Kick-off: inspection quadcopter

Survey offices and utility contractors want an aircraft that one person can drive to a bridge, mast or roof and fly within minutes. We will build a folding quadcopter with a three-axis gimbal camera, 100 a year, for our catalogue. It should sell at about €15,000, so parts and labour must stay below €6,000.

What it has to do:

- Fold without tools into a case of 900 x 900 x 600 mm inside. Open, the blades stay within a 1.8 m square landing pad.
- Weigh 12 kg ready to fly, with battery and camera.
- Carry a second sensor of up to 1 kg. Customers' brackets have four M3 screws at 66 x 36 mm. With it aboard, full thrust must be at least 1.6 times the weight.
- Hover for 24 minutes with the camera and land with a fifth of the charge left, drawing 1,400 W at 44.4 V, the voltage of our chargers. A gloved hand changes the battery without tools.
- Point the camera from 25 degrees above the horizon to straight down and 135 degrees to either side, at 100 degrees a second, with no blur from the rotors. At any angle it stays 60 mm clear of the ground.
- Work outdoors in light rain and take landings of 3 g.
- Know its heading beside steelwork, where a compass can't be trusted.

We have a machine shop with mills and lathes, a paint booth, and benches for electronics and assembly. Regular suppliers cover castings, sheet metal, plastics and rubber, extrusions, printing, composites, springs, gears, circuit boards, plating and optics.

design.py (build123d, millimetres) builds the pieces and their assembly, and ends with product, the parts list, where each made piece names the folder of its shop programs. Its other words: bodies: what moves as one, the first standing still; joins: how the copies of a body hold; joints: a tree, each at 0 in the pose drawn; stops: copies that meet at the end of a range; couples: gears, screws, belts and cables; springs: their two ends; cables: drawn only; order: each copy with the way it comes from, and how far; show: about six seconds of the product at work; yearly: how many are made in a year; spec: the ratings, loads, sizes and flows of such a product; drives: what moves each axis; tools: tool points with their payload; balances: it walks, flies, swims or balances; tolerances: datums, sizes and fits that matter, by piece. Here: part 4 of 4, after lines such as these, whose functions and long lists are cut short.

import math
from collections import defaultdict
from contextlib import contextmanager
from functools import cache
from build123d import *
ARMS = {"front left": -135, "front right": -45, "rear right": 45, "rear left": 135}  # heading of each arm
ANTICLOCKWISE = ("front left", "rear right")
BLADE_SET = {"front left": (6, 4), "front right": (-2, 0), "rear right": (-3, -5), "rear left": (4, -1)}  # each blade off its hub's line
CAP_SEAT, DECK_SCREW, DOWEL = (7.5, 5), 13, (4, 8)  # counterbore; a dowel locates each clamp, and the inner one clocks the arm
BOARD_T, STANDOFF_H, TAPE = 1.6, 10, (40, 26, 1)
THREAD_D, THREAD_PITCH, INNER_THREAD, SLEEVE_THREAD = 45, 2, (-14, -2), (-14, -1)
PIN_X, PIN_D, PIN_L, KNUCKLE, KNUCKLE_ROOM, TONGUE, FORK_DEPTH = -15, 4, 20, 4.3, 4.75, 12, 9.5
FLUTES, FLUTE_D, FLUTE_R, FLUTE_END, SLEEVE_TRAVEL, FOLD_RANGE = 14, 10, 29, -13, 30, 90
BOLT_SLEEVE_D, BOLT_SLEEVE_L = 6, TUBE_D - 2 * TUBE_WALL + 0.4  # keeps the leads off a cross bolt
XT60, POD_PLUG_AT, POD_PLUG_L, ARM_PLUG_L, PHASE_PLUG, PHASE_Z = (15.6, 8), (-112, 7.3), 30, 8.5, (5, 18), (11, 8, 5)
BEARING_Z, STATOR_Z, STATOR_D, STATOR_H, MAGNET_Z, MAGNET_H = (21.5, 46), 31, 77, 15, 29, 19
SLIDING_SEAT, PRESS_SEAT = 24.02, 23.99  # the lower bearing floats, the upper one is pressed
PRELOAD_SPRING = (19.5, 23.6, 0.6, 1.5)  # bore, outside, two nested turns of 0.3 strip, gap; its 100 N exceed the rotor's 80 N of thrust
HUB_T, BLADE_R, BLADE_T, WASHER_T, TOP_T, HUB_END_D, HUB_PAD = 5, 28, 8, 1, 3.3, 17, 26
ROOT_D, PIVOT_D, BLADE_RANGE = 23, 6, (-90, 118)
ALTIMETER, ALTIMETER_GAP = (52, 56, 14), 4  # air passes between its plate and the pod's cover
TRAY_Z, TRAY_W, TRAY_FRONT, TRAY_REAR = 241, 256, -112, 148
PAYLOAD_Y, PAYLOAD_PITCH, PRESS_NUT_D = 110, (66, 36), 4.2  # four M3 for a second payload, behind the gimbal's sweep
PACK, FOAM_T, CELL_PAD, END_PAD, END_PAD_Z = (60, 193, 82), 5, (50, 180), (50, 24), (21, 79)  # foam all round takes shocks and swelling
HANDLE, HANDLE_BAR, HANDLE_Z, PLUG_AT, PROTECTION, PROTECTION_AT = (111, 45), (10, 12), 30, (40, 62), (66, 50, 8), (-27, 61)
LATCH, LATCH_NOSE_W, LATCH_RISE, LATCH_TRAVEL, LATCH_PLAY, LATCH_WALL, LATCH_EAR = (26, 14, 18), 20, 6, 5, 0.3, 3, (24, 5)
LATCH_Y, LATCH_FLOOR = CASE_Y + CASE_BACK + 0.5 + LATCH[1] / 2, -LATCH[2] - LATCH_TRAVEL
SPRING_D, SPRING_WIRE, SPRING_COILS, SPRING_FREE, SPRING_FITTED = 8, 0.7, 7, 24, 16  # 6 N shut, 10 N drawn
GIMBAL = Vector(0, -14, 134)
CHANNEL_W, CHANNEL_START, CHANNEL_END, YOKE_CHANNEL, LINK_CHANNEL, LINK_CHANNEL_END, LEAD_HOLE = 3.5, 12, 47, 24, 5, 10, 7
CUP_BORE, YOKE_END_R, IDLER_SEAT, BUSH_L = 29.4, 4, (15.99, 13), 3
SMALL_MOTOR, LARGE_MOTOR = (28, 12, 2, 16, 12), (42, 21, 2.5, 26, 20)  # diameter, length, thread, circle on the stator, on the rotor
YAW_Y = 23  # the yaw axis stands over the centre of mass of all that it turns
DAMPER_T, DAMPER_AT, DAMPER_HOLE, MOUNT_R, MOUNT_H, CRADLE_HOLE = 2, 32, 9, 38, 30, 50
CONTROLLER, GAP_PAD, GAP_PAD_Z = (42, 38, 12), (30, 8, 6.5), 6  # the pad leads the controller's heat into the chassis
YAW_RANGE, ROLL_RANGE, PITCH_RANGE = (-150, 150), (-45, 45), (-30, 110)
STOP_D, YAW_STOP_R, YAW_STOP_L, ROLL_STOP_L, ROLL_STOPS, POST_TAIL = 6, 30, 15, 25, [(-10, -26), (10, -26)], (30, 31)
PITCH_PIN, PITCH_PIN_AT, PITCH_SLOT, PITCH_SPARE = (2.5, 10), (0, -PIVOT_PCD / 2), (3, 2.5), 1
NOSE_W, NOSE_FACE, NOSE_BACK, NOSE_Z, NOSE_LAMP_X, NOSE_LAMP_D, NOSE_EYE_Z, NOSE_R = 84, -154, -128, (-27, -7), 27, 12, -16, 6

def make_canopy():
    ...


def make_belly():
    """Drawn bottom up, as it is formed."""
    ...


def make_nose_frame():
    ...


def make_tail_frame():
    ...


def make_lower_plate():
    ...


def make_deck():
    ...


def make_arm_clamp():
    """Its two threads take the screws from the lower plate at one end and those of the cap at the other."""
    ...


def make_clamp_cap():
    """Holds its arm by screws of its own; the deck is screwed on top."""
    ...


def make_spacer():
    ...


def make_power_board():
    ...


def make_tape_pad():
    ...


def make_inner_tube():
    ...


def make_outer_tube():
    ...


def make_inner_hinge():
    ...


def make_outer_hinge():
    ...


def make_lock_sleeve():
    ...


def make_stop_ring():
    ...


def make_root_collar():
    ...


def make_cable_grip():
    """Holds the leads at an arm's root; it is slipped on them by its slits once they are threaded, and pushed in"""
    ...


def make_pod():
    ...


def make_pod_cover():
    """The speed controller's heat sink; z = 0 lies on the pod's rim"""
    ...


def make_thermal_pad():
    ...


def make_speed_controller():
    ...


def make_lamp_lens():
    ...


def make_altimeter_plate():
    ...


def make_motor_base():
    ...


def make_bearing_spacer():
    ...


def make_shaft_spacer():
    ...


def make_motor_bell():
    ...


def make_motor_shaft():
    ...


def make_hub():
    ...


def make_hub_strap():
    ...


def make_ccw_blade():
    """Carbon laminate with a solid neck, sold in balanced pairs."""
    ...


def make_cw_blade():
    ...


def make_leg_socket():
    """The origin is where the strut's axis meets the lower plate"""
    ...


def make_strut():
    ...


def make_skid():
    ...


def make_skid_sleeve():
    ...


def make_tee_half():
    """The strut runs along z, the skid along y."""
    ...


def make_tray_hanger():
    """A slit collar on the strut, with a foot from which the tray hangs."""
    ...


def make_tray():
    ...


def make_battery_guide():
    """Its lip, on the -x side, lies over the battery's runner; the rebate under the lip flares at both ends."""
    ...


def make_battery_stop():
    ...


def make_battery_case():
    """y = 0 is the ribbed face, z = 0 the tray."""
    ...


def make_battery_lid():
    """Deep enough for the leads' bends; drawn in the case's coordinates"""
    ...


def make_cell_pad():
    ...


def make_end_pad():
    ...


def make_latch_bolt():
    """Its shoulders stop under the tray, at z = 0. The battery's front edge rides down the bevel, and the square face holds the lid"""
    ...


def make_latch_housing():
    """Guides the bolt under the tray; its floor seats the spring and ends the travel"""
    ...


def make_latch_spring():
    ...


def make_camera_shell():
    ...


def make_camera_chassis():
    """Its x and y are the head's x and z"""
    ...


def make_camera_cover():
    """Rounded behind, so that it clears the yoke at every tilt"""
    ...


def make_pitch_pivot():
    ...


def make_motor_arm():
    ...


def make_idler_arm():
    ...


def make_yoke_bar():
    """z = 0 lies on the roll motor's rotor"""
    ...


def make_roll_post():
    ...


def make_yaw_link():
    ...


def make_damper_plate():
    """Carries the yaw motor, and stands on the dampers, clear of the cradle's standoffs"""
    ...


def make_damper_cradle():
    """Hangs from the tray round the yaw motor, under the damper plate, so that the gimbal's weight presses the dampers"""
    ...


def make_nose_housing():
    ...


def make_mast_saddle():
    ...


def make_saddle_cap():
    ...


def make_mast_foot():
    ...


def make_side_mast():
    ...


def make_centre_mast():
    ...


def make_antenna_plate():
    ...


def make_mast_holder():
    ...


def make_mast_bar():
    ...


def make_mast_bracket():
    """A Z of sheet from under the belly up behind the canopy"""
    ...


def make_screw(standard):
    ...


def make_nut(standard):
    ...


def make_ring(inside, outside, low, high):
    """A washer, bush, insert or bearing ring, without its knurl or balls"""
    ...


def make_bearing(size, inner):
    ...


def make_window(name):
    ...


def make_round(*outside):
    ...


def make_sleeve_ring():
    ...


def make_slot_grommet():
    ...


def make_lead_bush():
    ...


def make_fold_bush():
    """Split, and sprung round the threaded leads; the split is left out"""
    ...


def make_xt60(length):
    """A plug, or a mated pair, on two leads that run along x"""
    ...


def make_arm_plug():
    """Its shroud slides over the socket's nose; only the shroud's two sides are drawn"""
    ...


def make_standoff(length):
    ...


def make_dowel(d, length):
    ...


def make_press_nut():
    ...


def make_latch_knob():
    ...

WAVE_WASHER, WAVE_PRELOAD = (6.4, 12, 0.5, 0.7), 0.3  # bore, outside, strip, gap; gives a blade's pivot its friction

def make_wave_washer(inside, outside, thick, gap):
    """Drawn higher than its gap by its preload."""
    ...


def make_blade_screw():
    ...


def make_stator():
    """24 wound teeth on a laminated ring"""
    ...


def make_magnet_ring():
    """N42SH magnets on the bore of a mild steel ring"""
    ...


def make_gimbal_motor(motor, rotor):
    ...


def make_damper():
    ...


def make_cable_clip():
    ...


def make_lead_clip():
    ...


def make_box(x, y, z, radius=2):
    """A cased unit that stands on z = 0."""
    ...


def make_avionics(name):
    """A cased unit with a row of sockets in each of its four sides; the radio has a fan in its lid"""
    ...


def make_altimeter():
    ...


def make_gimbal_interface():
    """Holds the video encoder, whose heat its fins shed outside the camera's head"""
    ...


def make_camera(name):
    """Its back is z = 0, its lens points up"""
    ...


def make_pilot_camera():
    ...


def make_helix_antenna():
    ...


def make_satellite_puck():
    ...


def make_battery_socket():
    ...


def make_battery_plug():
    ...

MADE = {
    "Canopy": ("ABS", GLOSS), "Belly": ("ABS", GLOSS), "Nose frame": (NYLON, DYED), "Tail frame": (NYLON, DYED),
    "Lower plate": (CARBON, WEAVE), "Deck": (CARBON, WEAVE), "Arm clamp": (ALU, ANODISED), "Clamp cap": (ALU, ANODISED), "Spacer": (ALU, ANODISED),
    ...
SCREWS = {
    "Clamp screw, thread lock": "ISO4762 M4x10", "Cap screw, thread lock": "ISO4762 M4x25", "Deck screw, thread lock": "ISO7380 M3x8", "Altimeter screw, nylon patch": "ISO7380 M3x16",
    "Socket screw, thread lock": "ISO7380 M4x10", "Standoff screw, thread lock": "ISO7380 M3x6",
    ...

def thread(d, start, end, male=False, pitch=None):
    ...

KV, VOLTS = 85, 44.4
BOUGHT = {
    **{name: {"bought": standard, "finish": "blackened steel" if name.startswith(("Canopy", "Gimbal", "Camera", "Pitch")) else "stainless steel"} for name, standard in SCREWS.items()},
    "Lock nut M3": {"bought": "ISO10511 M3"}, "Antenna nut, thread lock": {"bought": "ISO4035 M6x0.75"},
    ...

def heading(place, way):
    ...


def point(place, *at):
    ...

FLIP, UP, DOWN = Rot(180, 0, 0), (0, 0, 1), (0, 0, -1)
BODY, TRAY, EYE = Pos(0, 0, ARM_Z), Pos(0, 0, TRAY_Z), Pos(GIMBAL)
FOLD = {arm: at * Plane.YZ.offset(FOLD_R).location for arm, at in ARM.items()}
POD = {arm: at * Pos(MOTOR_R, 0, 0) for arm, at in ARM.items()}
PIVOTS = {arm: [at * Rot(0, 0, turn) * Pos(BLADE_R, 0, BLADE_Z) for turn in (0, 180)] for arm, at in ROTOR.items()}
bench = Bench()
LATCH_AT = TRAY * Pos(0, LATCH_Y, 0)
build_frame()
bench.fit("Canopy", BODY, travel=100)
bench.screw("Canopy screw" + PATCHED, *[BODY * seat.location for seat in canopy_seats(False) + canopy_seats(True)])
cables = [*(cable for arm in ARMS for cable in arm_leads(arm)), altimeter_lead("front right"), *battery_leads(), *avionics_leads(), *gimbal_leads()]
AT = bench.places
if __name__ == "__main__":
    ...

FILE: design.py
    assembly = Compound(children=[
        *[at * make_canopy() for at in AT["Canopy"]],  # Canopy
        *[at * make_belly() for at in AT["Belly"]],  # Belly
        *[at * make_nose_frame() for at in AT["Nose frame"]],  # Nose frame
        *[at * make_tail_frame() for at in AT["Tail frame"]],  # Tail frame
        *[at * make_lower_plate() for at in AT["Lower plate"]],  # Lower plate
        *[at * make_deck() for at in AT["Deck"]],  # Deck
        *[at * make_arm_clamp() for at in AT["Arm clamp"]],  # Arm clamp
        *[at * make_clamp_cap() for at in AT["Clamp cap"]],  # Clamp cap
        *[at * make_spacer() for at in AT["Spacer"]],  # Spacer
        *[at * make_power_board() for at in AT["Power board"]],  # Power board
        *[at * make_tape_pad() for at in AT["Tape pad"]],  # Tape pad
        *[at * make_inner_tube() for at in AT["Inner tube"]],  # Inner tube
        *[at * make_outer_tube() for at in AT["Outer tube"]],  # Outer tube
        *[at * make_inner_hinge() for at in AT["Inner hinge"]],  # Inner hinge
        *[at * make_outer_hinge() for at in AT["Outer hinge"]],  # Outer hinge
        *[at * make_lock_sleeve() for at in AT["Lock sleeve"]],  # Lock sleeve
        *[at * make_stop_ring() for at in AT["Stop ring"]],  # Stop ring
        *[at * make_root_collar() for at in AT["Root collar"]],  # Root collar
        *[at * make_cable_grip() for at in AT["Cable grip"]],  # Cable grip
        *[at * make_pod() for at in AT["Pod"]],  # Pod
        *[at * make_pod_cover() for at in AT["Pod cover"]],  # Pod cover
        *[at * make_thermal_pad() for at in AT["Thermal pad"]],  # Thermal pad
        *[at * make_speed_controller() for at in AT["Speed controller"]],  # Speed controller
        *[at * make_lamp_lens() for at in AT["Lamp lens"]],  # Lamp lens
        *[at * make_altimeter_plate() for at in AT["Altimeter plate"]],  # Altimeter plate
        *[at * make_motor_base() for at in AT["Motor base"]],  # Motor base
        *[at * make_bearing_spacer() for at in AT["Bearing spacer"]],  # Bearing spacer
        *[at * make_shaft_spacer() for at in AT["Shaft spacer"]],  # Shaft spacer
        *[at * make_motor_bell() for at in AT["Motor bell"]],  # Motor bell
        *[at * make_motor_shaft() for at in AT["Motor shaft"]],  # Motor shaft
        *[at * make_hub() for at in AT["Hub"]],  # Hub
        *[at * make_hub_strap() for at in AT["Hub strap"]],  # Hub strap
        *[at * make_ccw_blade() for at in AT["CCW blade"]],  # CCW blade
        *[at * make_cw_blade() for at in AT["CW blade"]],  # CW blade
        *[at * make_leg_socket() for at in AT["Leg socket"]],  # Leg socket
        *[at * make_strut() for at in AT["Strut"]],  # Strut
        *[at * make_skid() for at in AT["Skid"]],  # Skid
        *[at * make_skid_sleeve() for at in AT["Skid sleeve"]],  # Skid sleeve
        *[at * make_tee_half() for at in AT["Tee half"]],  # Tee half
        *[at * make_tray_hanger() for at in AT["Tray hanger"]],  # Tray hanger
        *[at * make_tray() for at in AT["Tray"]],  # Tray
        *[at * make_battery_guide() for at in AT["Battery guide"]],  # Battery guide
        *[at * make_battery_stop() for at in AT["Battery stop"]],  # Battery stop
        *[at * make_battery_case() for at in AT["Battery case"]],  # Battery case
        *[at * make_battery_lid() for at in AT["Battery lid"]],  # Battery lid
        *[at * make_cell_pad() for at in AT["Cell pad"]],  # Cell pad
        *[at * make_end_pad() for at in AT["End pad"]],  # End pad
        *[at * make_latch_bolt() for at in AT["Latch bolt"]],  # Latch bolt
        *[at * make_latch_housing() for at in AT["Latch housing"]],  # Latch housing
        *[at * make_latch_spring() for at in AT["Latch spring"]],  # Latch spring
        *[at * make_camera_shell() for at in AT["Camera shell"]],  # Camera shell
        *[at * make_camera_chassis() for at in AT["Camera chassis"]],  # Camera chassis
        *[at * make_camera_cover() for at in AT["Camera cover"]],  # Camera cover
        *[at * make_pitch_pivot() for at in AT["Pitch pivot"]],  # Pitch pivot
        *[at * make_motor_arm() for at in AT["Motor arm"]],  # Motor arm
        *[at * make_idler_arm() for at in AT["Idler arm"]],  # Idler arm
        *[at * make_yoke_bar() for at in AT["Yoke bar"]],  # Yoke bar
        *[at * make_roll_post() for at in AT["Roll post"]],  # Roll post
        *[at * make_yaw_link() for at in AT["Yaw link"]],  # Yaw link
        *[at * make_damper_plate() for at in AT["Damper plate"]],  # Damper plate
        *[at * make_damper_cradle() for at in AT["Damper cradle"]],  # Damper cradle
        *[at * make_nose_housing() for at in AT["Nose housing"]],  # Nose housing
        *[at * make_mast_saddle() for at in AT["Mast saddle"]],  # Mast saddle
        *[at * make_saddle_cap() for at in AT["Saddle cap"]],  # Saddle cap
        *[at * make_mast_foot() for at in AT["Mast foot"]],  # Mast foot
        *[at * make_side_mast() for at in AT["Side mast"]],  # Side mast
        *[at * make_centre_mast() for at in AT["Centre mast"]],  # Centre mast
        *[at * make_antenna_plate() for at in AT["Antenna plate"]],  # Antenna plate
        *[at * make_mast_holder() for at in AT["Mast holder"]],  # Mast holder
        *[at * make_mast_bar() for at in AT["Mast bar"]],  # Mast bar
        *[at * make_mast_bracket() for at in AT["Mast bracket"]],  # Mast bracket
        *[at * make_screw(SCREWS["Clamp screw, thread lock"]) for at in AT["Clamp screw, thread lock"]],  # Clamp screw, thread lock
        *[at * make_screw(SCREWS["Cap screw, thread lock"]) for at in AT["Cap screw, thread lock"]],  # Cap screw, thread lock
        *[at * make_screw(SCREWS["Deck screw, thread lock"]) for at in AT["Deck screw, thread lock"]],  # Deck screw, thread lock
        *[at * make_screw(SCREWS["Altimeter screw, nylon patch"]) for at in AT["Altimeter screw, nylon patch"]],  # Altimeter screw, nylon patch
        *[at * make_screw(SCREWS["Socket screw, thread lock"]) for at in AT["Socket screw, thread lock"]],  # Socket screw, thread lock
        *[at * make_screw(SCREWS["Standoff screw, thread lock"]) for at in AT["Standoff screw, thread lock"]],  # Standoff screw, thread lock
        *[at * make_screw(SCREWS["Body screw, nylon patch"]) for at in AT["Body screw, nylon patch"]],  # Body screw, nylon patch
        *[at * make_screw(SCREWS["Long body screw, nylon patch"]) for at in AT["Long body screw, nylon patch"]],  # Long body screw, nylon patch
        *[at * make_screw(SCREWS["Canopy screw, nylon patch"]) for at in AT["Canopy screw, nylon patch"]],  # Canopy screw, nylon patch
        *[at * make_screw(SCREWS["Arm bolt"]) for at in AT["Arm bolt"]],  # Arm bolt
        *[at * make_screw(SCREWS["Leg bolt"]) for at in AT["Leg bolt"]],  # Leg bolt
        *[at * make_screw(SCREWS["Pinch bolt"]) for at in AT["Pinch bolt"]],  # Pinch bolt
        *[at * make_screw(SCREWS["Rail bolt"]) for at in AT["Rail bolt"]],  # Rail bolt
        *[at * make_screw(SCREWS["Tray screw, thread lock"]) for at in AT["Tray screw, thread lock"]],  # Tray screw, thread lock
        *[at * make_screw(SCREWS["Motor screw, thread lock"]) for at in AT["Motor screw, thread lock"]],  # Motor screw, thread lock
        *[at * make_screw(SCREWS["Shaft screw, thread lock"]) for at in AT["Shaft screw, thread lock"]],  # Shaft screw, thread lock
        *[at * make_screw(SCREWS["Hub screw, thread lock"]) for at in AT["Hub screw, thread lock"]],  # Hub screw, thread lock
        *[at * make_screw(SCREWS["Small screw, thread lock"]) for at in AT["Small screw, thread lock"]],  # Small screw, thread lock
        *[at * make_screw(SCREWS["Gimbal screw, thread lock"]) for at in AT["Gimbal screw, thread lock"]],  # Gimbal screw, thread lock
        *[at * make_screw(SCREWS["Camera screw, thread lock"]) for at in AT["Camera screw, thread lock"]],  # Camera screw, thread lock
        *[at * make_screw(SCREWS["Pitch rotor screw, thread lock"]) for at in AT["Pitch rotor screw, thread lock"]],  # Pitch rotor screw, thread lock
        *[at * make_screw(SCREWS["Pitch stator screw, thread lock"]) for at in AT["Pitch stator screw, thread lock"]],  # Pitch stator screw, thread lock
        *[at * make_screw(SCREWS["Foot screw"]) for at in AT["Foot screw"]],  # Foot screw
        *[at * make_screw(SCREWS["Lid screw"]) for at in AT["Lid screw"]],  # Lid screw
        *[at * make_nut("ISO10511 M3") for at in AT["Lock nut M3"]],  # Lock nut M3
        *[at * make_nut("ISO4035 M6x0.75") for at in AT["Antenna nut, thread lock"]],  # Antenna nut, thread lock
        *[at * make_ring(3, 4, -6, 0) for at in AT["Insert M3"]],  # Insert M3
        *[at * make_ring(4, 5, -8, 0) for at in AT["Insert M4"]],  # Insert M4
        *[at * make_press_nut() for at in AT["Press nut"]],  # Press nut
        *[at * make_dowel(PIN_D, PIN_L) for at in AT["Hinge pin"]],  # Hinge pin
        *[at * make_dowel(*DOWEL) for at in AT["Clamp dowel"]],  # Clamp dowel
        *[at * make_dowel(*PITCH_PIN) for at in AT["Pitch stop pin"]],  # Pitch stop pin
        *[at * make_sleeve_ring() for at in AT["Sleeve O-ring"]],  # Sleeve O-ring
        *[at * make_bearing("6901", inner=True) for at in AT["Motor bearing inner"]],  # Motor bearing inner
        *[at * make_bearing("6901", inner=False) for at in AT["Motor bearing outer"]],  # Motor bearing outer
        *[at * make_bearing("688", inner=True) for at in AT["Idler bearing inner"]],  # Idler bearing inner
        *[at * make_bearing("688", inner=False) for at in AT["Idler bearing outer"]],  # Idler bearing outer
        *[at * make_standoff(STANDOFF_H) for at in AT["Standoff"]],  # Standoff
        *[at * make_standoff(MOUNT_H) for at in AT["Cradle standoff"]],  # Cradle standoff
        *[at * make_ring(3, STOP_D, 0, YAW_STOP_L) for at in AT["Yaw stop"]],  # Yaw stop
        *[at * make_ring(3, STOP_D, 0, ROLL_STOP_L) for at in AT["Roll stop"]],  # Roll stop
        *[at * make_ring(3.2, 6, 0, ALTIMETER_GAP) for at in AT["Altimeter spacer"]],  # Altimeter spacer
        *[at * make_ring(5.3, 15, 0, 1.2) for at in AT["Shaft washer"]],  # Shaft washer
        *[at * make_ring(PIVOT_D + 0.2, 16, 0, WASHER_T) for at in AT["Blade washer"]],  # Blade washer
        *[at * make_blade_screw() for at in AT["Blade screw, thread lock"]],  # Blade screw, thread lock
        *[at * make_latch_knob() for at in AT["Latch knob, thread lock"]],  # Latch knob, thread lock
        *[at * make_stator() for at in AT["Motor stator"]],  # Motor stator
        *[at * make_magnet_ring() for at in AT["Magnet ring"]],  # Magnet ring
        *[at * make_box(26, 10, 2.5) for at in AT["Pod lamp"]],  # Pod lamp
        *[at * make_round((NOSE_LAMP_D, 0), (NOSE_LAMP_D, 9.5), (8, 10.5)) for at in AT["Nose lamp"]],  # Nose lamp
        *[at * make_altimeter() for at in AT["Altimeter"]],  # Altimeter
        *[at * make_avionics("Flight controller") for at in AT["Flight controller"]],  # Flight controller
        *[at * make_avionics("Radio") for at in AT["Radio"]],  # Radio
        *[at * make_avionics("Heading receiver") for at in AT["Heading receiver"]],  # Heading receiver
        *[at * make_avionics("CAN hub") for at in AT["CAN hub"]],  # CAN hub
        *[at * make_round((6, -7), (6, 0), (10, 0), (10, 8), (8, 10), (7, 32), (4, 34)) for at in AT["Radio antenna"]],  # Radio antenna
        *[at * make_helix_antenna() for at in AT["Helix antenna"]],  # Helix antenna
        *[at * make_satellite_puck() for at in AT["Satellite puck"]],  # Satellite puck
        *[at * make_pilot_camera() for at in AT["Pilot camera"]],  # Pilot camera
        *[at * make_box(*PACK) for at in AT["Cell pack"]],  # Cell pack
        *[at * make_box(*PROTECTION) for at in AT["Battery protection"]],  # Battery protection
        *[at * make_battery_socket() for at in AT["Battery socket"]],  # Battery socket
        *[at * make_battery_plug() for at in AT["Battery plug"]],  # Battery plug
        *[at * make_damper() for at in AT["Damper"]],  # Damper
        *[at * make_slot_grommet() for at in AT["Slot grommet"]],  # Slot grommet
        *[at * make_lead_bush() for at in AT["Lead bush"]],  # Lead bush
        *[at * make_gimbal_motor(LARGE_MOTOR, rotor=False) for at in AT["Yaw stator"]],  # Yaw stator
        *[at * make_gimbal_motor(LARGE_MOTOR, rotor=True) for at in AT["Yaw rotor"]],  # Yaw rotor
        *[at * make_gimbal_motor(LARGE_MOTOR, rotor=False) for at in AT["Roll stator"]],  # Roll stator
        *[at * make_gimbal_motor(LARGE_MOTOR, rotor=True) for at in AT["Roll rotor"]],  # Roll rotor
        *[at * make_gimbal_motor(SMALL_MOTOR, rotor=False) for at in AT["Pitch stator"]],  # Pitch stator
        *[at * make_gimbal_motor(SMALL_MOTOR, rotor=True) for at in AT["Pitch rotor"]],  # Pitch rotor
        *[at * make_camera("Zoom camera") for at in AT["Zoom camera"]],  # Zoom camera
        *[at * make_camera("Thermal camera") for at in AT["Thermal camera"]],  # Thermal camera
        *[at * make_camera("Wide camera") for at in AT["Wide camera"]],  # Wide camera
        *[at * make_camera("Rangefinder") for at in AT["Rangefinder"]],  # Rangefinder
        *[at * make_box(*CONTROLLER) for at in AT["Gimbal controller"]],  # Gimbal controller
        *[at * make_box(*GAP_PAD) for at in AT["Gap pad"]],  # Gap pad
        *[at * make_ring(5.6, LEAD_HOLE + 0.2, 0, BUSH_L) for at in AT["Gimbal bush"]],  # Gimbal bush
        *[at * make_cable_clip() for at in AT["Cable clip"]],  # Cable clip
        *[at * make_lead_clip() for at in AT["Lead clip"]],  # Lead clip
        *[at * make_ring(3, BOLT_SLEEVE_D, 0, BOLT_SLEEVE_L) for at in AT["Bolt sleeve"]],  # Bolt sleeve
        *[at * make_fold_bush() for at in AT["Fold bush"]],  # Fold bush
        *[at * make_arm_plug() for at in AT["Arm plug"]],  # Arm plug
        *[at * make_xt60(POD_PLUG_L) for at in AT["Pod plug"]],  # Pod plug
        *[at * make_ring(2.6, PHASE_PLUG[0], 0, PHASE_PLUG[1]) for at in AT["Phase plug"]],  # Phase plug
        *[at * make_wave_washer(*WAVE_WASHER) for at in AT["Wave washer"]],  # Wave washer
        *[at * make_wave_washer(*PRELOAD_SPRING) for at in AT["Preload spring"]],  # Preload spring
        *[at * make_gimbal_interface() for at in AT["Gimbal interface"]],  # Gimbal interface
        *[at * make_window("Zoom window") for at in AT["Zoom window"]],  # Zoom window
        *[at * make_window("Thermal window") for at in AT["Thermal window"]],  # Thermal window
        *[at * make_window("Wide window") for at in AT["Wide window"]],  # Wide window
        *[at * make_window("Laser window") for at in AT["Laser window"]],  # Laser window
        *[at * make_window("Receiver window") for at in AT["Receiver window"]],  # Receiver window
    ])

SLEEVE_TURNS = 360 * SLEEVE_TRAVEL / THREAD_PITCH
joints, stops, drives = [], [], []
for n, arm in enumerate(ARMS, 1):
    blades = bench.bodies[f"{arm} blade 1"] + bench.bodies[f"{arm} blade 2"]
    joints += [
        {"name": f"{arm} fold", "type": "hinge", "on": "frame", "moves": f"{arm} arm", "at": point(FOLD[arm], PIN_X, 0, 0), "axis": DOWN,
         "range": [0, FOLD_RANGE], "after": {f"{arm} lock.turn": SLEEVE_TURNS}, "holds_by": [f"Lock sleeve-{n}", f"Inner hinge-{n}"]},
        {"name": f"{arm} lock", "type": "turn-slide", "on": f"{arm} arm", "moves": f"{arm} sleeve", "at": point(FOLD[arm], 0, 0, 0), "axis": heading(FOLD[arm], UP),
         "range": {"turn": [0, SLEEVE_TURNS], "slide": [0, SLEEVE_TRAVEL]}, "holds_by": [f"Sleeve O-ring-{n}", f"Lock sleeve-{n}"]},
        {"name": f"{arm} rotor", "type": "hinge", "on": f"{arm} arm", "moves": f"{arm} rotor", "at": point(POD[arm], 0, 0, STATOR_Z), "axis": UP},
        *[{"name": f"{arm} blade {k}", "type": "hinge", "on": f"{arm} rotor", "moves": f"{arm} blade {k}", "at": point(pivot, 0, 0, 0), "axis": UP,
           "range": sorted(end * (1 if arm in ANTICLOCKWISE else -1) - turn for end in BLADE_RANGE), "holds_by": [f"Blade washer-{4 * n + 2 * k - 4}", blade]}
          for k, (pivot, turn, blade) in enumerate(zip(PIVOTS[arm], BLADE_SET[arm], blades), 1)]]
    stops += [{"joint": f"{arm} fold", "at": at, "between": [f"Outer hinge-{n}", f"Inner hinge-{n}"]} for at in (0, FOLD_RANGE)]
    drives.append({"joint": f"{arm} rotor", "by": [f"Motor stator-{n}", f"Magnet ring-{n}"], "rated": 1.6, "peak": 2.7, "speed": round(6 * KV * VOLTS, -2)})  # unloaded
for axis, on, moves, at, way, limits, rated, peak in (("yaw", "frame", "pan", point(EYE, 0, YAW_Y, 0), UP, YAW_RANGE, 0.1, 0.25),  # at 0.6 and 1.5 A
                                                      ("roll", "pan", "yoke", list(GIMBAL), (0, 1, 0), ROLL_RANGE, 0.1, 0.25),
                                                      ("pitch", "yoke", "camera", list(GIMBAL), (1, 0, 0), PITCH_RANGE, 0.03, 0.09)):  # at 0.4 and 1.2 A
    joints.append({"name": f"gimbal {axis}", "type": "hinge", "on": on, "moves": moves, "at": at, "axis": way, "range": limits})
    drives.append({"joint": f"gimbal {axis}", "by": [f"{axis.title()} stator-1", f"{axis.title()} rotor-1"], "rated": rated, "peak": peak, "speed": 120})
joints.append({"name": "battery latch", "type": "slide", "on": "frame", "moves": "latch", "at": point(LATCH_AT, 0, 0, 0), "axis": DOWN, "range": [0, LATCH_TRAVEL]})
stops += [{"joint": "battery latch", "at": at, "between": ["Latch bolt-1", other]} for at, other in ((0, "Tray-1"), (LATCH_TRAVEL, "Latch housing-1"))]


def flying(turns, **gimbal):
    return {**{f"{arm} rotor": 360 * turns * (1 if arm in ANTICLOCKWISE else -1) for arm in ARMS}, **{f"gimbal {axis}": to for axis, to in gimbal.items()}}


pieces = {name: {"folder": name.lower().replace(" ", "_"), "material": material, "finish": finish} for name, (material, finish) in MADE.items()} | BOUGHT
pieces["Inner hinge"]["threads"] = [thread(THREAD_D, (0, 0, INNER_THREAD[0]), (0, 0, INNER_THREAD[1]), True, THREAD_PITCH)]
pieces["Lock sleeve"]["threads"] = [thread(THREAD_D, (0, 0, SLEEVE_THREAD[0]), (0, 0, SLEEVE_THREAD[1]), False, THREAD_PITCH)]

SEATS = {"Motor base": [(PRESS_SEAT, 49, "JS6"), (SLIDING_SEAT, 25, "JS6")], "Motor shaft": [(12, 35, "h6"), (14.04, 57, "js6")], "Motor bell": [(14, 58, "JS6")],
         "Idler arm": [(IDLER_SEAT[0], 6.5, "JS6")], "Pitch pivot": [(8, 7.5, "h6")]}  # diameter, z and band of the bearing and press seats

product = {
    "name": "Folding inspection quadcopter drone with gimbal camera",
    "yearly": 100,
    "pieces": pieces,
    "bodies": dict(bench.bodies),
    "joins": bench.joins,
    "joints": joints,
    "stops": stops,
    "springs": [{"copy": "Latch spring-1", "from": ["frame", point(LATCH_AT, 0, 0, LATCH_FLOOR)], "to": ["latch", point(LATCH_AT, 0, 0, LATCH_FLOOR + SPRING_FITTED)]}],
    "couples": [{"follows": f"{arm} lock.slide", "drive": f"{arm} lock.turn", "ratio": THREAD_PITCH / 360, "between": [f"Inner hinge-{n}", f"Lock sleeve-{n}"]} for n, arm in enumerate(ARMS, 1)],
    "drives": drives,
    "balances": True,
    "tools": [{"on": "Tray-1", "at": [0, PAYLOAD_Y, TRAY_Z], "payload_kg": 1}],
    "cables": cables,
    "order": bench.steps,
    "tolerances": {piece: {"features": [{"at": [d / 2, 0, z], "size": size} for d, z, size in seats]} for piece, seats in SEATS.items()},
    "show": [{"move": flying(1), "seconds": 0.8},
             {"move": flying(4, yaw=90, pitch=40), "seconds": 1.2, "steady": True},
             {"move": flying(8, yaw=-90, roll=25, pitch=20), "seconds": 1.6, "steady": True},
             {"move": flying(11, yaw=0, roll=-25, pitch=90), "seconds": 1.2, "steady": True},
             {"move": flying(13, roll=0, pitch=0), "seconds": 1.2}],
    "spec": {"grams": 12000, "volts": VOLTS, "watts": 1400, "run_hours": 0.4, "use": "outdoor", "rpm": 2300},
}
